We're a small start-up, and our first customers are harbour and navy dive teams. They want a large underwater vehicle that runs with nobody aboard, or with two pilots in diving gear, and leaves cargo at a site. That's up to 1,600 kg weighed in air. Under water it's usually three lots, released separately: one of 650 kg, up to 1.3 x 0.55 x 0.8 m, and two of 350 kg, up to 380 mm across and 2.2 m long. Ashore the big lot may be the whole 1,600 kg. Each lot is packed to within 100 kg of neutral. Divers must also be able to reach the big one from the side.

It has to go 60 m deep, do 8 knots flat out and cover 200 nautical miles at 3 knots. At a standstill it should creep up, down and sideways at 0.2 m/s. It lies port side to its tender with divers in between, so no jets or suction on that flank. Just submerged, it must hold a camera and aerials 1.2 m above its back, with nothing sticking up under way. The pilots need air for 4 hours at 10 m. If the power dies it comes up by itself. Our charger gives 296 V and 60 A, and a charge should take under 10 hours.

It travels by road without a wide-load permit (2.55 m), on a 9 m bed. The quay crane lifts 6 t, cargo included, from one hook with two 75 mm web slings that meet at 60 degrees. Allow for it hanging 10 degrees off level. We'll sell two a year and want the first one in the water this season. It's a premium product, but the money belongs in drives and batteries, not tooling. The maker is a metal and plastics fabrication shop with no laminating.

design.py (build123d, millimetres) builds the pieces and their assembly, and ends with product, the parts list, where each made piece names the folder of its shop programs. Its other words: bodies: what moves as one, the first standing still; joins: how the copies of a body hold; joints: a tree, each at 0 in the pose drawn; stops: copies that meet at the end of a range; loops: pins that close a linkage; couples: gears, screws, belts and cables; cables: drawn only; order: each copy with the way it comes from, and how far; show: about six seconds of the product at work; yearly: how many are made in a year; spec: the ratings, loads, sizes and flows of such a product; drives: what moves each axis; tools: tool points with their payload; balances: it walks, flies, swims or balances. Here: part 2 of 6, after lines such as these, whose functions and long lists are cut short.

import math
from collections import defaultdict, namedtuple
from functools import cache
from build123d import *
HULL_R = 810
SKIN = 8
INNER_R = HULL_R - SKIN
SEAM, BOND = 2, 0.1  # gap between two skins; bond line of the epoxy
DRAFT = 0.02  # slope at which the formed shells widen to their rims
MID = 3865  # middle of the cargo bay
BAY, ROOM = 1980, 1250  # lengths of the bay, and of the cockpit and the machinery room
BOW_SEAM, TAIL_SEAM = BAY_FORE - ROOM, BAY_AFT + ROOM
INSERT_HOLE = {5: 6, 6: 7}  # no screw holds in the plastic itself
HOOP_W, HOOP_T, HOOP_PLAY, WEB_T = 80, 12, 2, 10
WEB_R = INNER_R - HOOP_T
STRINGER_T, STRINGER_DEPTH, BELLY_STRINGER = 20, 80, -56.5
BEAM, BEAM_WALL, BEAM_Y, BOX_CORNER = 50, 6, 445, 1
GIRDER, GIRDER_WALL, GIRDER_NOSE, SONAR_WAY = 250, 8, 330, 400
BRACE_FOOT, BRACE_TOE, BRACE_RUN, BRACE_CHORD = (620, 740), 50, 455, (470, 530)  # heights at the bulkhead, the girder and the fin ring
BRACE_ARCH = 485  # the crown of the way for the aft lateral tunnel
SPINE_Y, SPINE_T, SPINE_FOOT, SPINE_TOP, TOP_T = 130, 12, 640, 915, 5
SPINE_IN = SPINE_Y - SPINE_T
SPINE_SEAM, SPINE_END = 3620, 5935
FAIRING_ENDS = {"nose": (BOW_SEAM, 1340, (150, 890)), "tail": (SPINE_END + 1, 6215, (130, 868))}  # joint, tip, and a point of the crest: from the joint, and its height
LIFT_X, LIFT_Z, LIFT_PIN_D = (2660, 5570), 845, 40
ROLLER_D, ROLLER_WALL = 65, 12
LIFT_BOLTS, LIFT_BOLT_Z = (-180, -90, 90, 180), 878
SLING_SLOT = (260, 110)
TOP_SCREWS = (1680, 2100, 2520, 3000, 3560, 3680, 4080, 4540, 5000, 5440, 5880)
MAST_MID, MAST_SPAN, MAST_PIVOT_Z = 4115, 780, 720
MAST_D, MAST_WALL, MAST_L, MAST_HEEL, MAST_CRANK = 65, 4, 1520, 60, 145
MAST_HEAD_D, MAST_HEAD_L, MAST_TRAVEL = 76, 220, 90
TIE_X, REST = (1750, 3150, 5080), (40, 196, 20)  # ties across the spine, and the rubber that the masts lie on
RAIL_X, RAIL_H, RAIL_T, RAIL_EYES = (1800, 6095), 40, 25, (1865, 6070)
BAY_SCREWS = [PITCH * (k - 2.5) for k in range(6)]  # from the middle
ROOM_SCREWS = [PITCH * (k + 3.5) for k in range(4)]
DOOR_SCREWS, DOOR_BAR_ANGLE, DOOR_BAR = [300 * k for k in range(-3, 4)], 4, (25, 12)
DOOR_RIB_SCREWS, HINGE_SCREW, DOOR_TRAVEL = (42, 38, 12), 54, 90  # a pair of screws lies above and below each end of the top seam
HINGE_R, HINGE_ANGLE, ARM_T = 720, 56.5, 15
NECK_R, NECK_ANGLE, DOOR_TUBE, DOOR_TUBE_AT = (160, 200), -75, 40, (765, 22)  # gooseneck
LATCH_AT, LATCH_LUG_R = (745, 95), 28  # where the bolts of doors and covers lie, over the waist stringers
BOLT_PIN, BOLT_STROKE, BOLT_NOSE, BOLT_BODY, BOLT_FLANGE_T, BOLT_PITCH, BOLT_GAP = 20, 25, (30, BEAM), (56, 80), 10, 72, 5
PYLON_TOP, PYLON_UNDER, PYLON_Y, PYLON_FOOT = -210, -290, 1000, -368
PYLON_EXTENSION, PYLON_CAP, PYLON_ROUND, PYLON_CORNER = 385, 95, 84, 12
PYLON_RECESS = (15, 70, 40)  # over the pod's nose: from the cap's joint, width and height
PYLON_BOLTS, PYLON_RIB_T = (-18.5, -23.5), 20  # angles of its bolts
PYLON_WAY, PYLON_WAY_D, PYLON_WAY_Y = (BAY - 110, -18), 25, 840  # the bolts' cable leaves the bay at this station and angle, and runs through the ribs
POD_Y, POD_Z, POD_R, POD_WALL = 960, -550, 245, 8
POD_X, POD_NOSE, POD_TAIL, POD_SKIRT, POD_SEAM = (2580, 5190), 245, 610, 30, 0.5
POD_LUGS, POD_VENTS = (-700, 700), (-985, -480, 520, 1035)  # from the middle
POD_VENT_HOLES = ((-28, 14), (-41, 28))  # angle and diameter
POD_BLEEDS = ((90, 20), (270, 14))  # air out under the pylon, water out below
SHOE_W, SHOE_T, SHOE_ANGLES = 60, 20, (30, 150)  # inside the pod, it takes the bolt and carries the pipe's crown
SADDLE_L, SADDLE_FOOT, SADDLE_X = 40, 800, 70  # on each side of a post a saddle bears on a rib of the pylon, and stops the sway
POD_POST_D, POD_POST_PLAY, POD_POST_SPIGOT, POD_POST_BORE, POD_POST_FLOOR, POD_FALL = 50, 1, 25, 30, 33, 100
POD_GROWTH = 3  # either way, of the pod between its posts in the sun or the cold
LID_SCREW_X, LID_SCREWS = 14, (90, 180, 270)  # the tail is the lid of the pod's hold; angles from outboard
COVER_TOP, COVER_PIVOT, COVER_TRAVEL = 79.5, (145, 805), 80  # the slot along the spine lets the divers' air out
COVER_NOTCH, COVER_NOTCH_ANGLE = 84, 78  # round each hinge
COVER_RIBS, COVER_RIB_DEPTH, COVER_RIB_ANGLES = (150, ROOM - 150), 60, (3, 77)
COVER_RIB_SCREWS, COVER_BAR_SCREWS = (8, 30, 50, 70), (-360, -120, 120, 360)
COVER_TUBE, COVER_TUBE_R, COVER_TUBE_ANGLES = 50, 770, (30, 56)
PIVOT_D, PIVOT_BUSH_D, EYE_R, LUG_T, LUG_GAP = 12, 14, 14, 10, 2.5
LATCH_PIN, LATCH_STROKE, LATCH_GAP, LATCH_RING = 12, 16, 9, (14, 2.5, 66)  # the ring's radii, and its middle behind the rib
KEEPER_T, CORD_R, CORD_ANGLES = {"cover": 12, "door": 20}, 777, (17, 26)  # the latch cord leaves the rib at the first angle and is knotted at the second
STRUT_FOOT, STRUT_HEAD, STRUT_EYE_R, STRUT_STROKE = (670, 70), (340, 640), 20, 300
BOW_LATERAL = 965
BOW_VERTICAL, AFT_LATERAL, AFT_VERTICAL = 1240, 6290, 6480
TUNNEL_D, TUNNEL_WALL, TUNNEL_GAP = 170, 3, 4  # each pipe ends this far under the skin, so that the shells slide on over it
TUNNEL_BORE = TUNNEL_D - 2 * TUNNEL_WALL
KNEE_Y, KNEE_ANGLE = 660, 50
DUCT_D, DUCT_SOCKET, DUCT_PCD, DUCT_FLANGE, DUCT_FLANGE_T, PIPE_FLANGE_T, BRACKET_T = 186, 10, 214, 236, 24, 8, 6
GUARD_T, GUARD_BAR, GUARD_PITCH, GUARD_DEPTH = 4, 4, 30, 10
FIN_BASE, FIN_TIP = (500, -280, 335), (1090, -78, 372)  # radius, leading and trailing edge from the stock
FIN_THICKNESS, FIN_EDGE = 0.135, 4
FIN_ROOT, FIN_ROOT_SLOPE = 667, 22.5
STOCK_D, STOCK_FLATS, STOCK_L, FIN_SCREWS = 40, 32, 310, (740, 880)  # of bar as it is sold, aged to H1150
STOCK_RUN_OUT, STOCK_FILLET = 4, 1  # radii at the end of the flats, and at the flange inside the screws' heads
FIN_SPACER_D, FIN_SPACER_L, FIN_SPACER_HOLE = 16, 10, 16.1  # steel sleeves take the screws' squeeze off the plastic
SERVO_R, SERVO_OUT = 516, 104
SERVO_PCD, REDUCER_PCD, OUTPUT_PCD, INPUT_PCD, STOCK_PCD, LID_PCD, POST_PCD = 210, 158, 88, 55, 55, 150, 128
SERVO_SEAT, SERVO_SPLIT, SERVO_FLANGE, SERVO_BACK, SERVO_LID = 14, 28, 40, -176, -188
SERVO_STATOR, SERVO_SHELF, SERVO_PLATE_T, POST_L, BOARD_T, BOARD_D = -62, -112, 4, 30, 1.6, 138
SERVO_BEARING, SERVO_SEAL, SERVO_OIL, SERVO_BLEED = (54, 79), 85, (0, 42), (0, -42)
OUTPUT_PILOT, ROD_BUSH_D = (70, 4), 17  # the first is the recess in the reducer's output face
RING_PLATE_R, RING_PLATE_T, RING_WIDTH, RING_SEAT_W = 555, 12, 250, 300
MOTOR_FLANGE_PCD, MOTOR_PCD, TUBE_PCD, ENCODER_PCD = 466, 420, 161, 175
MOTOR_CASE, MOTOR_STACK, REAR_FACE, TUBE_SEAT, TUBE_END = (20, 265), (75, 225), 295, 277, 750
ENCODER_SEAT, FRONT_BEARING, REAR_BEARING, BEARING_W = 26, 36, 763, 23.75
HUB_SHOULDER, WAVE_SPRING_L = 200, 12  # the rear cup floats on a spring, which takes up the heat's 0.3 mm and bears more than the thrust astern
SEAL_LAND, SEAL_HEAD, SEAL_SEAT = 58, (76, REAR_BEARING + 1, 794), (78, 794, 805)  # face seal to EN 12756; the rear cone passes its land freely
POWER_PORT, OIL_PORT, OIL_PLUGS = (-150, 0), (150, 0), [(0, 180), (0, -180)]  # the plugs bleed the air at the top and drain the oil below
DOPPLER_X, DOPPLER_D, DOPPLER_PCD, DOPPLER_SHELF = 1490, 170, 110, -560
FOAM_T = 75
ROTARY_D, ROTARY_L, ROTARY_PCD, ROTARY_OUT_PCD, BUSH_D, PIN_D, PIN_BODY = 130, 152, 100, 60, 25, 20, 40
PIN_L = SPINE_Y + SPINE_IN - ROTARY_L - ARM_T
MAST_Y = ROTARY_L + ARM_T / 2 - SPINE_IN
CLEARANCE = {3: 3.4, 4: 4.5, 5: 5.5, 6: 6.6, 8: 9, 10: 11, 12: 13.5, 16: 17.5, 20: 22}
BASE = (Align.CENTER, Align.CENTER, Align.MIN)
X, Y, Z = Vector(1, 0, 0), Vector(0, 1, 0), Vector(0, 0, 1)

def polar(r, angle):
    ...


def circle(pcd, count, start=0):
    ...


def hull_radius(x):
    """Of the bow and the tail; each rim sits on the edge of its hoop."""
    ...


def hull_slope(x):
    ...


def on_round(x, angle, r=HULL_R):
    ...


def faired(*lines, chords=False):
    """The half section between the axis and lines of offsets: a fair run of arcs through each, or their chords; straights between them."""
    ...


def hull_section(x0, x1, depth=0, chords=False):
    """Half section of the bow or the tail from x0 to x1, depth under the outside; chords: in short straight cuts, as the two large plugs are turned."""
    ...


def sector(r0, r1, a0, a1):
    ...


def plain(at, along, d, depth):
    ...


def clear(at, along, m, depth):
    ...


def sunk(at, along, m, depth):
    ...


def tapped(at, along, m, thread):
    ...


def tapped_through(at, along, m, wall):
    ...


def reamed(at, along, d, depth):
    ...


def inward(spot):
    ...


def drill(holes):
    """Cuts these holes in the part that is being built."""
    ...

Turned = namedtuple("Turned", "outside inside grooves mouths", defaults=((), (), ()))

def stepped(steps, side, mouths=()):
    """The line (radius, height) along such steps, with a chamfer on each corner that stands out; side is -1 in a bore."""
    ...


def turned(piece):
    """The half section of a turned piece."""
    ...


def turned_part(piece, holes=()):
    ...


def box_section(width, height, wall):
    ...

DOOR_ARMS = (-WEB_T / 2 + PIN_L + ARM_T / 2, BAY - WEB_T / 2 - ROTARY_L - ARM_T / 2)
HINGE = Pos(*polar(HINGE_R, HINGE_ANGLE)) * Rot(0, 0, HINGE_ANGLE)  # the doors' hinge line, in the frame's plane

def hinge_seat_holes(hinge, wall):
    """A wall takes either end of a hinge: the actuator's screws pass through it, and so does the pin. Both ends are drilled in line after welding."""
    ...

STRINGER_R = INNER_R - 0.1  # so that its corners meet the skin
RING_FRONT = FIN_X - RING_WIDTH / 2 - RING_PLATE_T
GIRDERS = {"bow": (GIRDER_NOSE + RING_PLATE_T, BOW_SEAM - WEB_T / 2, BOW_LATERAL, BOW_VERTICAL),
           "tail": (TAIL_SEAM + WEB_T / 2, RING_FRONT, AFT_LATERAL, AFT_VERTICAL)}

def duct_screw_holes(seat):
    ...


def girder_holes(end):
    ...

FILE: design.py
def girder(end):
    x0, x1 = GIRDERS[end][:2]
    with BuildPart() as tube:
        with BuildSketch(Plane.YZ.offset(x0)):
            add(box_section(GIRDER, GIRDER, GIRDER_WALL))
        extrude(amount=x1 - x0)
        drill(girder_holes(end))
    return tube.part


def make_bow_girder():
    return girder("bow")


def make_tail_girder():
    return girder("tail")


def brace(*corners, foot=BRACE_FOOT[0]):
    """From x = 0 at a bulkhead, where it meets a keel beam or the spine, to the girder's side."""
    with BuildPart() as plate:
        with BuildSketch():
            Polygon((BRACE_RUN, BRACE_TOE), *corners, (0, BRACE_FOOT[1]), (0, foot), align=None)
        extrude(amount=WEB_T / 2, both=True)
    return plate.part


def make_bow_brace():
    return brace((BRACE_RUN + 75, BRACE_TOE))


def make_tail_brace():
    """A fork: its chord holds the fin ring's rim. Three of them and the tunnel brace carry 500 kg of tail and 8.5 kN of fin lift."""
    ring = RING_FRONT - GIRDERS["tail"][0]
    return brace((ring, BRACE_TOE), (ring, BRACE_TOE + 45), (50, BRACE_FOOT[0] + 40), *[(ring, z) for z in BRACE_CHORD])


def make_tunnel_brace():
    """The lower starboard one is a full web, and arches over the lateral tunnel."""
    ring, tunnel = (x - GIRDERS["tail"][0] for x in (RING_FRONT, AFT_LATERAL))
    with BuildPart() as web:
        add(brace((ring, BRACE_TOE), (ring, BRACE_CHORD[1]), foot=BRACE_FOOT[0] - 60))
        with BuildSketch():
            with Locations((tunnel, BRACE_ARCH)):
                RectangleRounded(TUNNEL_D + 20, HULL_R, TUNNEL_D / 2, align=(Align.CENTER, Align.MIN))
        extrude(amount=WEB_T, both=True, mode=Mode.SUBTRACT)
    return web.part


SONAR_PCD = 220


def sonar_plate_holes():
    return [tapped_through((*p, RING_PLATE_T), -Z, 8, RING_PLATE_T) for p in circle(SONAR_PCD, 4, 45)]


def make_sonar_plate():
    with BuildPart() as plate:
        with BuildSketch():
            RectangleRounded(GIRDER + 30, GIRDER + 30, 15)
            Circle(45, mode=Mode.SUBTRACT)
        extrude(amount=RING_PLATE_T)
        drill(sonar_plate_holes())
    return plate.part


def make_doppler_shelf():
    with BuildPart() as shelf:
        with BuildSketch():
            with Locations((BOW_SEAM - WEB_T / 2 - DOPPLER_X, 0)):
                Rectangle(215, 200, align=(Align.MAX, Align.CENTER))
            Circle(25, mode=Mode.SUBTRACT)
            with Locations(*circle(DOPPLER_PCD, 4, 45)):
                Circle(CLEARANCE[8] / 2, mode=Mode.SUBTRACT)
        extrude(amount=WEB_T)
    return shelf.part


RING_WAY_R, RING_WAY_D = 400, 200


def thrust_plate_holes():
    return [tapped_through((*p, RING_PLATE_T), -Z, 10, RING_PLATE_T) for p in circle(MOTOR_FLANGE_PCD, 8, 22.5)]


def ring_plate(thrust):
    with BuildPart() as plate:
        with BuildSketch():
            Circle(RING_PLATE_R)
            Circle(105, mode=Mode.SUBTRACT)
            with PolarLocations(RING_WAY_R, 4):
                Circle(RING_WAY_D / 2, mode=Mode.SUBTRACT)
            with Locations(POWER_PORT, OIL_PORT, *OIL_PLUGS):
                Circle(30, mode=Mode.SUBTRACT)
        extrude(amount=RING_PLATE_T)
        if thrust:
            drill(thrust_plate_holes())
    return plate.part


def make_fin_ring_plate():
    return ring_plate(False)


def make_thrust_bulkhead():
    return ring_plate(True)


def actuator_seat_holes():
    return [tapped_through((*p, 0), -Z, 8, RING_PLATE_T) for p in circle(SERVO_PCD, 6, 30)]


def make_actuator_seat():
    with BuildPart() as seat:
        with BuildSketch():
            Rectangle(RING_WIDTH, RING_SEAT_W)
            Circle(98.5, mode=Mode.SUBTRACT)
        extrude(amount=-RING_PLATE_T)
        drill(actuator_seat_holes())
    return seat.part


# ======== Spine and dorsal fairing

SPINE_PARTS = {"fore": (BOW_SEAM + SEAM / 2, SPINE_SEAM), "aft": (SPINE_SEAM, SPINE_END)}
MAST_PIVOTS = (MAST_MID - MAST_SPAN / 2, MAST_MID + MAST_SPAN / 2)
UNDER_SKIN = WEB_R - 12


def spine_holes(part):
    x0, x1 = SPINE_PARTS[part]
    holes = [tapped((x, SPINE_TOP, 0), -Y, 5, 12) for x in TOP_SCREWS if x0 < x < x1]
    holes += [h for x in MAST_PIVOTS if x0 < x < x1 for h in hinge_seat_holes(Pos(x, MAST_PIVOT_Z), SPINE_T)]
    return holes + [plain((x, LIFT_Z, SPINE_T / 2), -Z, LIFT_PIN_D + 0.5, SPINE_T + 14) for x in LIFT_X if x0 < x < x1]


def spine_plate(part):
    x0, x1 = SPINE_PARTS[part]
    with BuildPart() as plate:
        with BuildSketch():
            with Locations((x0, SPINE_FOOT)):
                Rectangle(x1 - x0, SPINE_TOP - SPINE_FOOT, align=Align.MIN)
            start, end = (BOW_SEAM - WEB_T / 2, x0) if part == "fore" else (x1, TAIL_SEAM + WEB_T / 2)  # on into the bulkhead's seat
            with Locations((start, SPINE_FOOT)):
                Rectangle(end - start, UNDER_SKIN - SPINE_FOOT, align=Align.MIN)
            if part == "aft":  # the tail fairing lies on this ledge
                with Locations((x1, SPINE_FOOT)):
                    Rectangle(TAIL_SEAM - SEAM / 2 - x1, INNER_R - 2 - SPINE_FOOT, align=Align.MIN)
            with Locations(*[(x + dx, LIFT_BOLT_Z) for x in LIFT_X for dx in LIFT_BOLTS if x0 < x < x1]):
                Circle(CLEARANCE[10] / 2, mode=Mode.SUBTRACT)
        extrude(amount=SPINE_T / 2, both=True)
        drill(spine_holes(part))
    return plate.part


def make_fore_spine_plate():
    return spine_plate("fore")


def make_aft_spine_plate():
    return spine_plate("aft")


def lift_cheek_holes():
    return [plain((0, 0, ARM_T), -Z, LIFT_PIN_D + 0.5, ARM_T + 14), *[tapped_through((x, LIFT_BOLT_Z - LIFT_Z, ARM_T), -Z, 10, ARM_T) for x in LIFT_BOLTS]]


def make_lift_cheek():
    with BuildPart() as cheek:
        with BuildSketch() as outline:
            Polygon((-205, 60), (-205, 5), (-60, -55), (60, -55), (205, 5), (205, 60), align=None)
            fillet(outline.vertices(), 10)
        extrude(amount=ARM_T)
        drill(lift_cheek_holes())
    return cheek.part


LIFT_SHIM_T = 3  # chosen 1 to 5 thick to suit the welded spine
CLIP_T, CLIP_GROOVE, CLIP_AT = 1.75, (37.5, 2), 2 * SPINE_Y + LIFT_SHIM_T + 0.2  # DIN 471, 40 mm
LIFT_PIN = Turned([(50, -5, 0), (LIFT_PIN_D, 0, 2 * SPINE_Y + LIFT_SHIM_T + 7)])


def make_lift_pin():
    with BuildPart() as pin:
        revolve(turned(LIFT_PIN), Axis.Z)
        with BuildSketch(Plane.XY.offset(CLIP_AT)):
            Circle(LIFT_PIN_D)
            Circle(CLIP_GROOVE[0] / 2, mode=Mode.SUBTRACT)
        extrude(amount=CLIP_GROOVE[1], mode=Mode.SUBTRACT)
    return pin.part


ROLLER_L = 2 * (SPINE_IN - ARM_T) - 0.6  # sawn to suit the welded spine


def make_lift_roller():
    with BuildPart() as roller:
        with BuildSketch():
            Circle(ROLLER_D / 2)
            Circle(ROLLER_D / 2 - ROLLER_WALL, mode=Mode.SUBTRACT)
        extrude(amount=ROLLER_L / 2, both=True)
    return roller.part


def fairing_top_holes(part):
    x0, x1 = SPINE_PARTS[part]
    return [sunk((x, side * (SPINE_Y - SPINE_T / 2), TOP_T), -Z, 5, TOP_T + 3) for x in TOP_SCREWS for side in (-1, 1) if x0 < x < x1]


MAST_SLOT = (MAST_L + MAST_HEAD_L + MAST_CRANK + 20, 2 * MAST_Y + 10)


def fairing_top(part):
    x0, x1 = SPINE_PARTS[part]
    with BuildPart() as top:
        with BuildSketch():
            with Locations((x0, 0)):
                Rectangle(x1 - x0, 2 * SPINE_Y, align=(Align.MIN, Align.CENTER))
            for pivot, side in zip(MAST_PIVOTS, (1, -1)):
                with Locations((pivot + side * (MAST_SLOT[0] / 2 - MAST_CRANK - MAST_HEEL), side * MAST_Y)):
                    RectangleRounded(*MAST_SLOT, 20, mode=Mode.SUBTRACT)
            with Locations(*[(x, 0) for x in LIFT_X]):
                RectangleRounded(*SLING_SLOT, 20, mode=Mode.SUBTRACT)
        extrude(amount=TOP_T)
        drill(fairing_top_holes(part))
    return top.part


def make_fore_fairing_top():
    return fairing_top("fore")


def make_aft_fairing_top():
    return fairing_top("aft")


def fairing_crest(end):
    """Three points of its arc, from x = 0 at the joint to the tip."""
    joint, tip, middle = FAIRING_ENDS[end]
    return (0, SPINE_TOP + TOP_T), middle, (abs(tip - joint), HULL_R + 5)


def fairing_seat(end, x):
    """The radius of its underside, a bond line over the hull."""
    joint = FAIRING_ENDS[end][0]
    return hull_radius(joint - x if end == "nose" else max(joint + x, TAIL_SEAM)) + BOND


def fairing_plan(end):
    with BuildSketch() as plan:
        Rectangle(fairing_crest(end)[-1][0], 2 * SPINE_Y, align=(Align.MIN, Align.CENTER))
        fillet(plan.vertices().group_by(Axis.X)[-1], SPINE_Y - 15)
    return plan.sketch


def fairing_end(end, hull):
    """Solid, so that the sea finds no hollow to crush: round in plan, its crest falling to the hull, whose half section is given."""
    crest = (_, top), _, (length, _) = fairing_crest(end)
    with BuildPart() as block:
        with BuildSketch(Plane.XZ):
            with BuildLine():
                ThreePointArc(*crest)
                Polyline(crest[-1], (length, WEB_R), (0, WEB_R), crest[0])
            make_face()
        extrude(amount=SPINE_Y, both=True)
        extrude(Plane.XY.offset(WEB_R) * fairing_plan(end), top, mode=Mode.INTERSECT)
        revolve(hull, Axis.X, mode=Mode.SUBTRACT)
    return block.part


def make_fairing_nose():
    joint, tip, _ = FAIRING_ENDS["nose"]
    return fairing_end("nose", Pos(joint, 0) * Rot(0, 180, 0) * hull_section(tip - 5, joint + 5, -BOND))


def make_fairing_tail():
    joint, tip, _ = FAIRING_ENDS["tail"]
    midbody = Pos(SPINE_END, 0) * Rectangle(TAIL_SEAM - SPINE_END, fairing_seat("tail", 0), align=Align.MIN)
    return fairing_end("tail", Pos(-joint, 0) * (midbody + hull_section(TAIL_SEAM, tip + 5, -BOND)))


def arm_hub_holes():
    return [reamed((0, 0, ARM_T / 2), -Z, BUSH_D, ARM_T + 10), *[clear((*p, ARM_T / 2), -Z, 8, ARM_T + 4) for p in circle(ROTARY_OUT_PCD, 4, 45)]]


def make_mast_crank():
    """Welded under the mast's foot; the mast lies along +x."""
    top = MAST_CRANK - MAST_D / 2
    with BuildPart() as crank:
        with BuildSketch():
            Circle(50)
            Polygon((-50, 0), (35, -35.7), (190, top - 15), (190, top), (-50, top), align=None)
        extrude(amount=ARM_T / 2, both=True)
        drill(arm_hub_holes())
    return crank.part


def make_mast_tube():
    with BuildPart() as tube:
        with BuildSketch():
            Circle(MAST_D / 2)
            Circle(MAST_D / 2 - MAST_WALL, mode=Mode.SUBTRACT)
        extrude(amount=MAST_L)
    return tube.part


def make_mast_rest():
    with BuildPart() as pad:
        Box(*REST, align=BASE)
    return pad.part


PIN_FLANGE, PIN_FLOAT = 14, 3  # the actuator locates the hinge; this end floats either way, for the weldments' scatter
HINGE_PIN = Turned([(ROTARY_D - 10, -PIN_FLANGE, 0), (PIN_BODY, 0, PIN_L - 3 - PIN_FLOAT), (PIN_D - 0.05, PIN_L - 3 - PIN_FLOAT, PIN_L + 11 - PIN_FLOAT)])


def hinge_pin_holes():
    return [clear((*p, -PIN_FLANGE), Z, 8, PIN_FLANGE + 3) for p in circle(ROTARY_PCD, 4)]


def make_hinge_pin():
    return turned_part(HINGE_PIN, hinge_pin_holes())


HINGE_BUSH = Turned([(38, -2.8, 0), (BUSH_D + 0.1, 0, 10)], [(PIN_D + 0.1, -2.8, 10)])


def make_hinge_bush():
    return turned_part(HINGE_BUSH)


# ======== Cargo doors

RIB_ANGLES, RIB_DEPTH = (7, 45), 65


def rib_screw_holes(angles):
    return [tapped((*polar(INNER_R, a), 0), (*polar(-1, a), 0), 6, 16) for a in angles]


def door_arm_holes():
    hub = [h._replace(at=(HINGE * Pos(h.at)).position) for h in arm_hub_holes()]
    return hub + rib_screw_holes(DOOR_RIB_SCREWS) + [plain((*LATCH_AT, ARM_T / 2), -Z, BOLT_PIN + 1.5, ARM_T + 9)]


def make_door_arm():
    """A rib of the door, and the gooseneck that takes it round the edge of the fixed panel."""
    with BuildPart() as arm:
        with BuildSketch():
            add(sector(INNER_R - RIB_DEPTH, INNER_R, *RIB_ANGLES))
            with Locations(LATCH_AT):
                Circle(LATCH_LUG_R)
            with Locations(HINGE):
                Circle(50)
                add(sector(*NECK_R, NECK_ANGLE - 90, -75))
            with Locations(HINGE * Rot(0, 0, NECK_ANGLE - 90)):
                SlotCenterPoint((sum(NECK_R) / 4, 0), (0, 0), NECK_R[1] - NECK_R[0])
        extrude(amount=ARM_T / 2, both=True)
        drill(door_arm_holes())
    return arm.part


DOOR_TUBE_L, DOOR_TUBE_WALL = DOOR_ARMS[1] - DOOR_ARMS[0] - ARM_T, 4


def cross_tube(d, length):
    with BuildPart() as tube:
        with BuildSketch():
            Circle(d / 2)
            Circle(d / 2 - DOOR_TUBE_WALL, mode=Mode.SUBTRACT)
        extrude(amount=length)
    return tube.part


def make_door_tube():
    return cross_tube(DOOR_TUBE, DOOR_TUBE_L)


DOOR_BAR_L = 2 * DOOR_SCREWS[-1] + 50


def edge_bar_holes(stations):
    return [tapped_through((x, 0, 0), -Z, 6, DOOR_BAR[1]) for x in stations]


def edge_bar(length, stations):
    with BuildPart() as bar:
        Box(length, *DOOR_BAR, align=(Align.CENTER, Align.CENTER, Align.MAX))
        drill(edge_bar_holes(stations))
    return bar.part


def make_door_bar():
    return edge_bar(DOOR_BAR_L, DOOR_SCREWS)


def keeper_holes(kind):
    y, z, top = *LATCH_AT, KEEPER_T[kind] / 2
    if kind == "cover":
        return [plain((y, z, top), -Z, LATCH_PIN + 1.5, 2 * top + 6)]
    return [plain((y, z, top), -Z, BOLT_NOSE[0] + 0.25, 2 * top + 12), *[tapped_through((y, z + u * BOLT_PITCH / 2, top), -Z, 6, 2 * top) for u in (-1, 1)]]


def keeper(kind, height):
    """It stands on a waist stringer, and is welded with the door or the cover shut and the bolt in it"""
    with BuildPart() as plate:
        with BuildSketch() as outline:
            with Locations((LATCH_AT[0], STRINGER_T / 2)):
                Rectangle(2 * LATCH_LUG_R, height, align=(Align.CENTER, Align.MIN))
            fillet(outline.vertices().group_by(Axis.Y)[-1], 15)
        extrude(amount=KEEPER_T[kind] / 2, both=True)
        drill(keeper_holes(kind))
    return plate.part


def make_door_keeper():
    return keeper("door", 135)


def make_cover_keeper():
    return keeper("cover", 110)


# ======== Frames of the covers

COVER_SPAN = COVER_RIBS[1] - COVER_RIBS[0] - ARM_T


def pivot_holes(*spots):
    return [reamed((*spot, ARM_T / 2), -Z, PIVOT_BUSH_D, ARM_T + 8) for spot in spots]


def cover_rib_holes():
    return [*pivot_holes(COVER_PIVOT, STRUT_HEAD), tapped_through((*LATCH_AT, ARM_T / 2), -Z, 20, ARM_T), *rib_screw_holes(COVER_RIB_SCREWS),
            *[plain((*polar(CORD_R, a), ARM_T / 2), -Z, 8, ARM_T + 5) for a in CORD_ANGLES]]


def make_cover_rib():
    (y, z), inside, neck = COVER_PIVOT, INNER_R - COVER_RIB_DEPTH, COVER_RIB_ANGLES[1]
    strut = math.degrees(math.atan2(*STRUT_HEAD[::-1]))
    with BuildPart() as rib:
        with BuildSketch():
            add(sector(inside, INNER_R, *COVER_RIB_ANGLES))
            Polygon((y + EYE_R, z), (y - EYE_R, z), (y - 5, z - 40), polar(inside, neck), polar(INNER_R, neck), polar(INNER_R, COVER_NOTCH_ANGLE + 0.3), align=None)
            with Locations(COVER_PIVOT):
                Circle(EYE_R)
            with Locations(Pos(STRUT_HEAD) * Rot(0, 0, strut)):
                SlotCenterPoint((STRUT_EYE_R, 0), (0, 0), 2 * STRUT_EYE_R)
            with Locations(LATCH_AT):
                Circle(LATCH_LUG_R)
        extrude(amount=ARM_T / 2, both=True)
        drill(cover_rib_holes())
    return rib.part


def make_cover_tube():
    return cross_tube(COVER_TUBE, COVER_SPAN)


def make_cover_bar():
    return edge_bar(COVER_SPAN, COVER_BAR_SCREWS)


def cover_lug_holes():
    return [plain((*COVER_PIVOT, LUG_T / 2), -Z, PIVOT_D + 0.2, LUG_T + 6)]


def make_cover_lug():
    """One on each side of a rib, welded to the spine on a bar through all four."""
    y, z = COVER_PIVOT
    with BuildPart() as lug:
        with BuildSketch():
            Polygon((y, z + EYE_R), (SPINE_Y, z + EYE_R), (SPINE_Y, z - 60), (y + EYE_R, z - 45), (y + EYE_R, z), align=None)
            with Locations(COVER_PIVOT):
                Circle(EYE_R)
        extrude(amount=LUG_T / 2, both=True)
        drill(cover_lug_holes())
    return lug.part


def make_strut_foot():
    (y, z), root = STRUT_FOOT, STRINGER_R - STRINGER_DEPTH
    with BuildPart() as foot:
        with BuildSketch():
            over, under = (Vector(y, z) + Vector(polar(STRUT_EYE_R, a)) for a in (48, 228))
            Polygon(over, under, (root, STRINGER_T / 2), (root + 45, STRINGER_T / 2), align=None)
            with Locations(STRUT_FOOT):
                Circle(STRUT_EYE_R)
        extrude(amount=ARM_T / 2, both=True)
        drill(pivot_holes(STRUT_FOOT))
    return foot.part


# ======== Rails, pylons and pods

RAIL_SCREWS = [MID + x for x in BAY_SCREWS] + [MID + side * x for x in ROOM_SCREWS for side in (-1, 1)]


def rail_holes():
    return [sunk((x, 0, RAIL_T), -Z, 6, RAIL_T + 4) for x in RAIL_SCREWS] + [tapped_through((x, 0, RAIL_T), -Z, 8, RAIL_T) for x in RAIL_EYES]


def make_side_rail():
    with BuildPart() as rail:
        with Locations((RAIL_X[0], 0, 0)):
            Box(RAIL_X[1] - RAIL_X[0], RAIL_H, RAIL_T, align=(Align.MIN, Align.CENTER, Align.MIN))
        drill(rail_holes())
    return rail.part


CRADLE_R, CRADLE_IN = PYLON_UNDER - POD_Z, 25  # the hollow under the pylon, and how far inboard of the pod's axis its centre lies
PYLON_H = PYLON_TOP - PYLON_UNDER  # its beam is a square tube, over the pod's axis
PYLON_MID = (PYLON_TOP + PYLON_UNDER) / 2


def pylon_section():
    """Between the hull and the pod, which it cradles."""
    with BuildSketch() as section:
        with Locations((PYLON_Y, PYLON_TOP)):
            Rectangle(350, PYLON_TOP - PYLON_FOOT, align=Align.MAX)
        Circle(HULL_R, mode=Mode.SUBTRACT)
        with Locations((POD_Y - CRADLE_IN, POD_Z)):
            Circle(CRADLE_R, mode=Mode.SUBTRACT)
            Rectangle(100, CRADLE_R, align=Align.MIN, mode=Mode.SUBTRACT)
        fillet(section.vertices().group_by(Axis.X)[-1], PYLON_CORNER)
    return section.sketch


def post_sockets():
    """Seen from above, from the beam's middle: a hole for one post, a slot for the other."""
    with BuildSketch() as sockets:
        with Locations((POD_LUGS[0], 0)):
            Circle(POD_POST_D / 2)
        with Locations((POD_LUGS[1], 0)):
            SlotCenterToCenter(2 * POD_GROWTH, POD_POST_D)
    return sockets.sketch


def pylon_tube(length):
    with BuildPart() as tube:
        with BuildSketch(Plane.YZ):
            RectangleRounded(PYLON_H, PYLON_H, PYLON_CORNER)
            RectangleRounded(PYLON_H - 2 * BEAM_WALL, PYLON_H - 2 * BEAM_WALL, PYLON_CORNER - BEAM_WALL, mode=Mode.SUBTRACT)
        extrude(amount=(length - SEAM) / 2, both=True)
    return tube.part


def pylon_beam_holes():
    """For the noses of the bolts."""
    return [plain((x, -PYLON_H / 2, 0), Y, BOLT_NOSE[0] + 2, BEAM_WALL + 12) for x in POD_LUGS]


def make_pylon_beam():
    with BuildPart() as beam:
        add(pylon_tube(BAY))
        extrude(post_sockets(), PYLON_H, both=True, mode=Mode.SUBTRACT)
        drill(pylon_beam_holes())
    return beam.part


def make_pylon_end():
    return pylon_tube(PYLON_EXTENSION)


def pylon_top(length):
    """It lies on the ribs, between the hull and the beam."""
    with BuildPart() as top:
        with Locations((0, PYLON_Y - PYLON_H, PYLON_TOP)):
            Box(length - SEAM, round(PYLON_Y - PYLON_H - math.sqrt(HULL_R ** 2 - PYLON_TOP ** 2) - SEAM), TOP_T, align=(Align.CENTER, Align.MAX, Align.MAX))
    return top.part


def make_pylon_top():
    return pylon_top(BAY)


def make_pylon_end_top():
    return pylon_top(PYLON_EXTENSION)


def pylon_foot_holes():
    return [tapped((*polar(HULL_R, a), 0), (*polar(1, a), 0), 12, 23) for a in PYLON_BOLTS]


def make_pylon_rib():
    with BuildPart() as rib:
        with BuildSketch():
            add(pylon_section())
            with Locations((PYLON_Y - PYLON_H, PYLON_TOP - TOP_T)):
                Rectangle(HULL_R, HULL_R, align=Align.MAX, mode=Mode.INTERSECT)
            with Locations((PYLON_WAY_Y, PYLON_MID)):
                Circle(PYLON_WAY_D / 2, mode=Mode.SUBTRACT)
        extrude(amount=PYLON_RIB_T / 2, both=True)
    return rib.part


def make_pylon_foot():
    """The rib that is bolted to a hoop."""
    with BuildPart() as foot:
        add(make_pylon_rib())
        drill(pylon_foot_holes())
    return foot.part


def pod_keeper_holes():
    top = KEEPER_T["door"]
    return [plain((0, 0, 0), Z, BOLT_NOSE[0] + 0.25, top + 12), *[tapped_through((u * BOLT_PITCH / 2, 0, 0), Z, 6, top) for u in (-1, 1)]]


def make_pod_keeper():
    """Welded between two ribs, it carries a pod's bolt"""
    with BuildPart() as plate:
        Box(2 * SADDLE_X - PYLON_RIB_T, BOLT_BODY[0], KEEPER_T["door"], align=BASE)
        drill(pod_keeper_holes())
    return plate.part


def pylon_recess():
    """Across the pylon; it is open outboard and below."""
    _, width, height = PYLON_RECESS
    with BuildSketch() as recess:
        with Locations((PYLON_Y - width, PYLON_UNDER + height)):
            RectangleRounded(width + 20, height + 20, PYLON_CORNER, align=(Align.MIN, Align.MAX))
    return recess.sketch


def pylon_cap(fore, starboard):
    """The solid, rounded end of a pylon; the fore ones have a recess over the pod's nose."""
    with BuildPart() as cap:
        extrude(Plane.YZ * pylon_section(), PYLON_CAP, dir=X)
        with BuildSketch(Plane.XY.offset(PYLON_FOOT - 1)) as plan:
            Rectangle(PYLON_CAP, PYLON_Y, align=Align.MIN)
            fillet(plan.vertices().group_by(Axis.X)[-1].sort_by(Axis.Y)[-1], PYLON_ROUND)
        extrude(amount=-PYLON_FOOT, mode=Mode.INTERSECT)
        if fore:
            extrude(Plane.YZ.offset(PYLON_RECESS[0]) * pylon_recess(), PYLON_CAP, dir=X, mode=Mode.SUBTRACT)
        if fore == starboard:
            mirror(about=Plane.YZ, mode=Mode.REPLACE)
    return cap.part


def make_port_fore_pylon_cap():
    return pylon_cap(True, False)


def make_starboard_fore_pylon_cap():
    return pylon_cap(True, True)


def make_port_aft_pylon_cap():
    return pylon_cap(False, False)


def make_starboard_aft_pylon_cap():
    return pylon_cap(False, True)


def pod_tube_holes():
    """Vents low on both sides, so that one tube serves port and starboard."""
    vents = [plain(*inward(on_round(MID + x, b, POD_R)), d, POD_WALL + 12) for x in POD_VENTS for a, d in POD_VENT_HOLES for b in (a, 180 - a)]
    vents += [plain(*inward(on_round(MID + x, a, POD_R)), d, POD_WALL + 12) for x in POD_VENTS for a, d in POD_BLEEDS]
    return vents + [plain((MID + x, 0, POD_R), -Z, POD_POST_SPIGOT + 0.5, POD_WALL + 14) for x in POD_LUGS]


def make_pod_tube():
    with BuildPart() as tube:
        with BuildSketch(Plane.YZ.offset(POD_X[0])):
            Circle(POD_R)
            Circle(POD_R - POD_WALL, mode=Mode.SUBTRACT)
        extrude(amount=POD_X[1] - POD_X[0])
        drill(pod_tube_holes())
    return tube.part


def pod_cap_line(length, depth, arcs=8):
    """Offsets of a pod's end, from its skirt to a small flat at the tip, depth under the outside."""
    points, first = [], math.atan(DRAFT * length / POD_R)
    for k in range(2 * arcs + 1):
        t = first + (math.radians(84) - first) * k / (2 * arcs)
        normal = Vector(math.sin(t) / length, math.cos(t) / POD_R).normalized()
        points.append((POD_SKIRT + length * (math.sin(t) - math.sin(first)) - depth * normal.X, POD_R * math.cos(t) / math.cos(first) - depth * normal.Y))
    return points


def pod_cap_section(length, depth, x0):
    return faired([(x0, POD_R - depth + DRAFT * (POD_SKIRT - x0))], pod_cap_line(length, depth))


def pod_cap_holes(length):
    """An air bleed at the tip, and the screws of the tail"""
    skirt = POD_R + DRAFT * (POD_SKIRT - LID_SCREW_X) - 0.1
    lid = [sunk(*inward(on_round(LID_SCREW_X, a, skirt)), 6, POD_WALL + 4) for a in LID_SCREWS if length == POD_TAIL]
    return [plain((pod_cap_line(length, 0)[-1][0], 0, 0), -X, 8, POD_WALL + 6), *lid]


def pod_cap(length):
    with BuildPart() as cap:
        revolve(pod_cap_section(length, 0, 0), Axis.X)
        revolve(pod_cap_section(length, POD_WALL, -1), Axis.X, mode=Mode.SUBTRACT)
        drill(pod_cap_holes(length))
    return cap.part


def make_pod_nose():
    return pod_cap(POD_NOSE)


def make_pod_tail():
    return pod_cap(POD_TAIL)


SLEEVE_R, SLEEVE_T, SLEEVE_W, SLEEVE_ANGLE = POD_R - POD_WALL - 0.08, 3, 2 * POD_SKIRT - 4, 340


def make_pod_sleeve():
    with BuildPart() as sleeve:
        extrude(Plane.YZ * sector(SLEEVE_R - SLEEVE_T, SLEEVE_R, 0, SLEEVE_ANGLE), SLEEVE_W, dir=X)
    return sleeve.part


def lid_sleeve_holes():
    return [plain(*inward(on_round(POD_SEAM + LID_SCREW_X, a, SLEEVE_R)), INSERT_HOLE[6], POD_WALL + 4) for a in LID_SCREWS]


def make_lid_sleeve():
    """Bonded into the mouth of the hold, it takes the tail's screws in inserts"""
    with BuildPart() as sleeve:
        extrude(Plane.YZ * sector(SLEEVE_R - POD_WALL, SLEEVE_R, 180 - SLEEVE_ANGLE / 2, 180 + SLEEVE_ANGLE / 2), SLEEVE_W / 2, both=True)
        drill(lid_sleeve_holes())
    return sleeve.part


def make_pod_bulkhead():
    """Foam: it ends the hold forward, and floats the pod's own fittings"""
    with BuildPart() as disc:
        with BuildSketch():
            Circle(POD_R - POD_WALL - 0.2)
            with GridLocations(0, 390, 1, 2):
                Circle(20, mode=Mode.SUBTRACT)  # for air and water
        extrude(amount=FOAM_T / 2, both=True)
    return disc.part


SHOE_R = POD_R - POD_WALL - 0.05


def pod_lug_holes():
    return [tapped_through((0, 0, SHOE_R), -Z, 16, SHOE_T)]


def make_pod_lug():
    with BuildPart() as shoe:
        extrude(Plane.YZ * sector(SHOE_R - SHOE_T, SHOE_R, *SHOE_ANGLES), SHOE_W / 2, both=True)
        drill(pod_lug_holes())
    return shoe.part


POD_POST_L, POD_POST_NECK, POD_POST_LEAD = round(PYLON_TOP - POD_Z - SHOE_R), POD_WALL + 0.1, 3
POD_POST = Turned([(POD_POST_SPIGOT, 0, POD_POST_NECK), (POD_POST_D - POD_POST_PLAY, POD_POST_NECK, POD_POST_L)], [(CLEARANCE[16], 0, POD_POST_FLOOR), (POD_POST_BORE, POD_POST_FLOOR, POD_POST_L)])


def pod_post_outline():
    """Its top is coned, to find the pylon's socket."""
    r = POD_POST.outside[-1][0] / 2
    return [*stepped(POD_POST.outside, 1)[:-2], (r, POD_POST_L - POD_POST_LEAD), (r - POD_POST_LEAD, POD_POST_L)]

def pod_post_window():
    """Across the post and along it; the bolt enters here, over the head of the post's screw."""
    with BuildSketch() as window:
        with Locations((0, POD_POST_L - PYLON_H / 2)):
            RectangleRounded(BOLT_PIN + 2 * POD_GROWTH, BOLT_PIN + POD_POST_PLAY, 7)
    return window.sketch


def make_pod_post():
    with BuildPart() as post:
        with BuildSketch(Plane.XZ):
            Polygon(*pod_post_outline(), *stepped(POD_POST.inside, -1)[::-1], align=None)
        revolve(axis=Axis.Z)
        extrude(Plane.XZ * pod_post_window(), POD_POST_D, dir=-Y, mode=Mode.SUBTRACT)
    return post.part


def make_pod_saddle():
    """From the pod's axis, with x outboard; its back is the pylon's cradle."""
    with BuildPart() as saddle:
        with BuildSketch():
            with Locations((-CRADLE_IN, 0)):
                Circle(CRADLE_R)
                Rectangle(100, CRADLE_R, align=Align.MIN)
            with Locations((SADDLE_FOOT - POD_Y, 0)):
                Rectangle(PYLON_Y - SADDLE_FOOT - 10, CRADLE_R, align=Align.MIN, mode=Mode.INTERSECT)
            Circle(POD_R + 0.05, mode=Mode.SUBTRACT)
        extrude(amount=SADDLE_L / 2, both=True)
    return saddle.part


# ======== Tunnels: welded aluminium pipes, each spigoted into its thruster and bolted down by a flange

SLANT = Vector(0, *polar(-1, KNEE_ANGLE))  # from a knee to the keel
KNEE_TO_DUCT, SLANT_OFFSET = polar(KNEE_Y, KNEE_ANGLE)  # the thruster sits where the slant passes nearest to the hull's axis
DUCT_ENDS = {1: GIRDER / 2 + DUCT_FLANGE_T, -1: GIRDER / 2}  # from a thruster's middle to its upper and its lower face
PIPE_STARTS = {up: face - DUCT_SOCKET + 1 for up, face in DUCT_ENDS.items()}


def knee(x):
    return Vector(x, KNEE_Y, 0)


def slant_length(x, depth=0):
    """From the knee to the keel, depth under the skin's outside."""
    return KNEE_TO_DUCT + math.sqrt((hull_radius(x) - depth) ** 2 - SLANT_OFFSET ** 2)


def mouth(x):
    """The cut that ends a radial pipe: its distance from the hull's axis, and its mitre."""
    return round(math.sqrt((hull_radius(x) - SKIN - TUNNEL_GAP) ** 2 - (TUNNEL_D / 2) ** 2)), round(math.degrees(hull_slope(x)))


def keel_mouth(x):
    """The cut that ends a slanting pipe: its distance from the thruster's middle, its mitre and its bevel."""
    reach = slant_length(x, 2 * SKIN + TUNNEL_GAP) - KNEE_TO_DUCT  # the skin curves in by its own thickness along this mouth
    bevel = math.atan(SLANT_OFFSET / reach)
    return round(reach), round(math.degrees(math.atan(math.tan(hull_slope(x)) / math.cos(bevel)))), round(math.degrees(bevel))


# Both cuts of each pipe: where it crosses z, and the angles at which it rises along x and y
PIPES = {"Knee pipe": ((PIPE_STARTS[1], 0, 0), (KNEE_TO_DUCT, 0, -KNEE_ANGLE / 2))}
for title, lateral, vertical in (("Bow", BOW_LATERAL, BOW_VERTICAL), ("Aft", AFT_LATERAL, AFT_VERTICAL)):
    PIPES |= {title + " upper pipe": ((PIPE_STARTS[1], 0, 0), (*mouth(vertical), 0)), title + " lower pipe": ((PIPE_STARTS[-1], 0, 0), (*mouth(vertical), 0)),
              title + " beam pipe": ((KNEE_Y, 0, KNEE_ANGLE / 2), (*mouth(lateral), 0)), title + " keel pipe": ((PIPE_STARTS[-1], 0, 0), keel_mouth(lateral))}


def make_tunnel_pipe(name):
    with BuildPart() as pipe:
        with BuildSketch():
            Circle(TUNNEL_D / 2)
            Circle(TUNNEL_BORE / 2, mode=Mode.SUBTRACT)
        extrude(amount=HULL_R + TUNNEL_D)
        for (z, *angles), keep in zip(PIPES[name], (Keep.TOP, Keep.BOTTOM)):
            split(bisect_by=Plane((0, 0, z), z_dir=(*[-math.tan(math.radians(a)) for a in angles], 1)), keep=keep)
    return pipe.part


def make_pipe_flange():
    with BuildPart() as flange:
        with BuildSketch():
            Circle(DUCT_FLANGE / 2 + 3)
            Circle(TUNNEL_D / 2 + 0.2, mode=Mode.SUBTRACT)
            with Locations(*circle(DUCT_PCD, 4, 45)):
                Circle(CLEARANCE[8] / 2, mode=Mode.SUBTRACT)
        extrude(amount=PIPE_FLANGE_T)
    return flange.part


def make_tunnel_guard():
    """A grille, four fifths open, that keeps a diver's hand from the thruster."""
    r = TUNNEL_BORE / 2 - 0.2
    with BuildPart() as grille:
        with BuildSketch():
            Circle(r)
            Circle(r - GUARD_BAR, mode=Mode.SUBTRACT)
            with GridLocations(0, GUARD_PITCH, 1, 4):
                Rectangle(TUNNEL_D, GUARD_BAR)
            Rectangle(GUARD_BAR, TUNNEL_D)
            Circle(r, mode=Mode.INTERSECT)
        extrude(amount=-GUARD_T)
    return grille.part


def thruster_seat_holes():
    return duct_screw_holes(Plane.XY)


def make_thruster_seat():
    """Two of them, as far apart as the girder's walls, hold a lateral thruster."""
    with BuildPart() as seat:
        with BuildSketch():
            Rectangle(DUCT_FLANGE, DUCT_FLANGE)
            Circle((DUCT_D + 1) / 2, mode=Mode.SUBTRACT)
        extrude(amount=-GIRDER_WALL)
        drill(thruster_seat_holes())
    return seat.part


def make_thruster_bracket():
    """Square to the hull's axis, from the girder's starboard wall to the edges of both seats."""
    duct, root = Rot(0, 0, KNEE_ANGLE - 90) * Pos(SLANT_OFFSET, 0), GIRDER / 2 - 20
    corners = [(duct * Pos(u * DUCT_FLANGE / 2, v * (GIRDER / 2 - 1))).position for u, v in ((-1, -1), (1, -1), (1, 1), (-1, 1))]
    with BuildPart() as bracket:
        with BuildSketch():
            Polygon((GIRDER / 2, 0), (GIRDER / 2, -root), *corners, align=None)
            with Locations(duct):
                Circle(TUNNEL_D / 2, mode=Mode.SUBTRACT)
        extrude(amount=BRACKET_T / 2, both=True)
    return bracket.part


# ======== Fins

def fin_section(r, leading, trailing):
    """One side of a symmetric four-digit foil with a blunt trailing edge; the span runs along y."""
    chord, points = trailing - leading, []
    for k in range(13):
        u = (1 - math.cos(math.pi * k / 12)) / 2
        half = 5 * FIN_THICKNESS * chord * (0.2969 * math.sqrt(u) - 0.126 * u - 0.3516 * u ** 2 + 0.2843 * u ** 3 - 0.1036 * u ** 4)
        points.append((leading + u * chord, r, half + u * FIN_EDGE / 2))
    with BuildLine() as outline:
        Spline(*points)
        Polyline(points[-1], (trailing, r, 0), points[0])
    return Face(outline.wire())


POCKET = (STOCK_D + 0.3, STOCK_FLATS / 2 + 0.1, SERVO_R + SERVO_OUT + STOCK_L + 8)  # width, depth and end of the stock's pocket


@cache
def fin_half():
    with BuildPart() as half:
        loft([fin_section(*FIN_BASE), fin_section(*FIN_TIP)], ruled=True)
        split(bisect_by=Plane((0, FIN_ROOT, 0), z_dir=(*polar(1, 90 - FIN_ROOT_SLOPE), 0)))
        with BuildSketch():
            with Locations((0, POCKET[2])):
                RectangleRounded(POCKET[0], 400, 6.5, align=(Align.CENTER, Align.MAX))
        extrude(amount=POCKET[1], mode=Mode.SUBTRACT)
    return half.part


def make_screwed_fin_half():
    with BuildPart() as half:
        add(fin_half())
        with Locations(*[(0, r) for r in FIN_SCREWS]):
            Hole(FIN_SPACER_HOLE / 2)
    return half.part


def make_plain_fin_half():
    with BuildPart() as half:
        add(mirror(fin_half(), Plane.YZ, mode=Mode.PRIVATE))
    return half.part


FIN_STOCK, STOCK_FLATS_FROM = Turned([(29.95, -4, 0), (70, 0, 12), (STOCK_D, 12, STOCK_L)]), 24


def fin_stock_holes():
    cross = [tapped_through((0, STOCK_FLATS / 2, r - SERVO_R - SERVO_OUT), -Y, 8, STOCK_FLATS) for r in FIN_SCREWS]
    return cross + [clear((*p, 0), Z, 8, 15) for p in circle(STOCK_PCD, 6)]


def make_fin_stock():
    with BuildPart() as stock:
        revolve(turned(FIN_STOCK), Axis.Z)
        fillet(stock.edges().filter_by(GeomType.CIRCLE).filter_by(lambda edge: math.isclose(edge.radius, STOCK_D / 2)).sort_by(Axis.Z)[0], STOCK_FILLET)
        with BuildSketch(Plane.YZ):
            with Locations(*[(side * (STOCK_FLATS / 2 + STOCK_RUN_OUT), STOCK_FLATS_FROM + STOCK_L / 2) for side in (-1, 1)]):
                SlotOverall(STOCK_L, 2 * STOCK_RUN_OUT, rotation=90)
        extrude(amount=STOCK_D / 2, both=True, mode=Mode.SUBTRACT)
        drill(fin_stock_holes())
    return stock.part


# ======== Fin actuator: frameless motor, strain wave reducer, output encoder and driver in one oil-filled case

ACTUATOR_HOUSING = Turned([(160, SERVO_BACK, -20), (196, -20, SERVO_SEAT), (230, SERVO_SEAT, SERVO_SPLIT)],
                          [(140, SERVO_BACK, SERVO_SHELF), (115.06, SERVO_SHELF, SERVO_STATOR), (111.5, SERVO_STATOR, -42), (140.02, -42, 0), (177, 0, SERVO_SEAT),
                           (186, SERVO_SEAT, SERVO_SPLIT)], mouths=(SERVO_BACK, SERVO_SPLIT))


def actuator_housing_holes():
    return [*[tapped((*p, 0), -Z, 6, 13) for p in circle(REDUCER_PCD, 12)],
            *[tapped_through((*p, SERVO_SPLIT), -Z, 6, SERVO_SPLIT - SERVO_SEAT) for p in circle(SERVO_PCD, 6)],
            *[clear((*p, SERVO_SPLIT), -Z, 8, 18) for p in circle(SERVO_PCD, 6, 30)],
            *[tapped((*p, SERVO_BACK), Z, 5, 11) for p in circle(LID_PCD, 6)], *[tapped((*p, SERVO_SHELF), Z, 3, 5) for p in circle(POST_PCD, 4, 45)]]


def make_actuator_housing():
    return turned_part(ACTUATOR_HOUSING, actuator_housing_holes())


NEEDLE_SEAT = 104.91  # the outer ring of the NKI 75/25 goes into the warmed cover, and stays tight in the aluminium up to 70 deg C
ACTUATOR_COVER = Turned([(185.9, 16, SERVO_SPLIT), (230, SERVO_SPLIT, SERVO_FLANGE), (156, SERVO_FLANGE, 58), (124, 58, 96)],
                        [(172, 16, 31), (124, 31, 51), (NEEDLE_SEAT, 51, SERVO_BEARING[1]), (94, SERVO_BEARING[1], 81), (74, 81, SERVO_SEAL), (90, SERVO_SEAL, 96)], [(185.9, 20)])


def actuator_cover_holes():
    return [clear((*p, SERVO_FLANGE), -Z, m, 16) for m, start in ((6, 0), (8, 30)) for p in circle(SERVO_PCD, 6, start)]


def make_actuator_cover():
    return turned_part(ACTUATOR_COVER, actuator_cover_holes())


OUTPUT_FACE, INPUT_FACE, ROD_D, ROD_SEAT = 30, -48, 15, 53  # the first two are the reducer's
PILOT_END, HUB_FLANGE = OUTPUT_FACE - OUTPUT_PILOT[1] + 0.5, 42
# A pilot centres it on the reducer; a needle bearing close to the skin shares the fin's bending with the reducer's own
OUTPUT_HUB = Turned([(OUTPUT_PILOT[0] - 0.03, PILOT_END, OUTPUT_FACE), (104, OUTPUT_FACE, HUB_FLANGE), (77.5, HUB_FLANGE, SERVO_BEARING[0]), (75.02, SERVO_BEARING[0], 80), (70, 80, SERVO_OUT)],
                    [(58, PILOT_END, 33), (ROD_D + 0.04, 33, ROD_SEAT), (0, ROD_SEAT, SERVO_OUT - 5), (30, SERVO_OUT - 5, SERVO_OUT)])


def output_hub_holes():
    return [clear((*p, OUTPUT_FACE), Z, 6, 15) for p in circle(OUTPUT_PCD, 12)] + [tapped((*p, SERVO_OUT), -Z, 8, 16) for p in circle(STOCK_PCD, 6)]


def make_output_hub():
    return turned_part(OUTPUT_HUB, output_hub_holes())


ENCODER_Z = SERVO_SHELF - SERVO_PLATE_T
SENSING_ROD = Turned([(ROD_D, ENCODER_Z - 20, ROD_SEAT)])


def make_sensing_rod():
    return turned_part(SENSING_ROD)


ROTOR_SLEEVE = Turned([(71.96, -90, -60), (78, -60, -41.5)], [(64, -90, -56), (30, -56, INPUT_FACE), (64.03, INPUT_FACE, -41.5)])


def rotor_sleeve_holes():
    return [clear((*p, INPUT_FACE), -Z, 4, 10) for p in circle(INPUT_PCD, 6)]


def make_rotor_sleeve():
    return turned_part(ROTOR_SLEEVE, rotor_sleeve_holes())


ENCODERS = {"fin": (40.74, 15.03, 27), "shaft": (81.49, 40, 56)}  # ring, bore and hub of the bought encoders
READER_SCREWS = {kind: [(d / 2 + 17.2, y) for y in (-14, 14)] for kind, (d, _, _) in ENCODERS.items()}
LEAD_WAY = (-48, 0)


def sensor_plate_holes():
    """A bush in the middle steadies the sensing rod, and so keeps the reader's gap."""
    return [reamed((0, 0, SERVO_PLATE_T), -Z, ROD_BUSH_D, SERVO_PLATE_T + 9), *[tapped_through((*p, SERVO_PLATE_T), -Z, 3, SERVO_PLATE_T) for p in READER_SCREWS["fin"]]]


def make_sensor_plate():
    with BuildPart() as plate:
        with BuildSketch():
            Circle(BOARD_D / 2 + 0.5)
            with Locations(LEAD_WAY):
                SlotOverall(44, 18, rotation=90, mode=Mode.SUBTRACT)
            with Locations(*circle(POST_PCD, 4, 45)):
                Circle(CLEARANCE[3] / 2, mode=Mode.SUBTRACT)
        extrude(amount=SERVO_PLATE_T)
        drill(sensor_plate_holes())
    return plate.part


def make_fin_driver_board():
    with BuildPart() as board:
        with BuildSketch():
            Circle(BOARD_D / 2)
            with Locations(*circle(POST_PCD, 4, 45)):
                Circle(1.6, mode=Mode.SUBTRACT)
        extrude(amount=BOARD_T)
    return board.part


ACTUATOR_LID = Turned([(160, SERVO_LID, SERVO_BACK), (139.9, SERVO_BACK, -165)], [(0, SERVO_LID, SERVO_BACK), (126, SERVO_BACK, -165)], [(139.9, -172)])


def actuator_lid_holes():
    wall = SERVO_BACK - SERVO_LID
    return [*[clear((*p, SERVO_LID), Z, 5, wall + 2) for p in circle(LID_PCD, 6)],
            tapped_through((0, 0, SERVO_LID), Z, 16, wall), *[tapped_through((*p, SERVO_LID), Z, 10, wall) for p in (SERVO_OIL, SERVO_BLEED)]]


def make_actuator_lid():
    return turned_part(ACTUATOR_LID, actuator_lid_holes())


# ======== Main drive: an oil-filled ring motor on the propeller shaft

FRONT_SHIELD = Turned([(490, 0, MOTOR_CASE[0]), (399.9, MOTOR_CASE[0], 36), (150, 36, 56)],
                      [(150, 0, ENCODER_SEAT), (96, ENCODER_SEAT, FRONT_BEARING), (110.02, FRONT_BEARING, 56)], [(399.9, 26)], [0])


def front_shield_holes():
    return [*[clear((*p, 0), Z, 10, 25) for p in circle(MOTOR_FLANGE_PCD, 8, 22.5)], *[sunk((*p, 0), Z, 10, 25) for p in circle(MOTOR_PCD, 8)],
            *[tapped((*p, 0), Z, 6, 13) for p in circle(ENCODER_PCD, 6)], *[tapped((*p, ENCODER_SEAT), Z, 3, 6) for p in READER_SCREWS["shaft"]],
            tapped_through((*POWER_PORT, 0), Z, 24, 36), *[tapped_through((*p, 0), Z, 10, 36) for p in (OIL_PORT, *OIL_PLUGS)]]


def make_front_shield():
    return turned_part(FRONT_SHIELD, front_shield_holes())


ENCODER_COVER = Turned([(195, -14, 0), (149.9, 0, 10)], [(0, -14, 0), (140, 0, 10)], [(149.9, 3)])


def encoder_cover_holes():
    return [*[clear((*p, -14), Z, 6, 17) for p in circle(ENCODER_PCD, 6)], tapped_through((0, 0, -14), Z, 16, 14)]


def make_encoder_cover():
    return turned_part(ENCODER_COVER, encoder_cover_holes())


MOTOR_HOUSING = Turned([(440, *MOTOR_CASE)], [(400, MOTOR_CASE[0], 40), (386, 40, MOTOR_STACK[0]), (400.06, MOTOR_STACK[0], MOTOR_CASE[1])], mouths=MOTOR_CASE)


def motor_housing_holes():
    return [tapped((*p, z), way, 10, 24) for z, way in zip(MOTOR_CASE, (Z, -Z)) for p in circle(MOTOR_PCD, 8)]


def make_motor_housing():
    return turned_part(MOTOR_HOUSING, motor_housing_holes())


REAR_SHIELD = Turned([(399.95, 250, MOTOR_CASE[1]), (440, MOTOR_CASE[1], 285), (220, 285, REAR_FACE)], [(130, 250, TUBE_SEAT), (178, TUBE_SEAT, REAR_FACE)], [(399.95, 255)], [REAR_FACE])


def rear_shield_holes():
    return [*[clear((*p, 285), -Z, 10, 24) for p in circle(MOTOR_PCD, 8)], *[clear((*p, 250), Z, 8, 31) for p in circle(TUBE_PCD, 8)]]


def make_rear_shield():
    return turned_part(REAR_SHIELD, rear_shield_holes())


STERN_TUBE = Turned([(177.9, TUBE_SEAT, TUBE_END)], [(140, TUBE_SEAT, TUBE_END - 22), (142, TUBE_END - 22, TUBE_END)], [(177.9, 284)], [TUBE_END])


def stern_tube_holes():
    return [tapped((*p, z), way, 8, 20) for z, way in ((TUBE_SEAT, Z), (TUBE_END, -Z)) for p in circle(TUBE_PCD, 8)]


def make_stern_tube():
    return turned_part(STERN_TUBE, stern_tube_holes())


CARRIER_FLANGE, SPRING_SEAT = TUBE_END + 30, REAR_BEARING + WAVE_SPRING_L
BEARING_CARRIER = Turned([(141.95, TUBE_END - 14, TUBE_END), (178, TUBE_END, CARRIER_FLANGE), (110, CARRIER_FLANGE, 809)],
                         [(110.04, TUBE_END - 14, SPRING_SEAT), (84, SPRING_SEAT, SEAL_SEAT[1]), SEAL_SEAT, (62, SEAL_SEAT[2], 809)], [(141.95, TUBE_END - 9)])


def bearing_carrier_holes():
    return [clear((*p, CARRIER_FLANGE), -Z, 8, 34) for p in circle(TUBE_PCD, 8)]


def make_bearing_carrier():
    return turned_part(BEARING_CARRIER, bearing_carrier_holes())
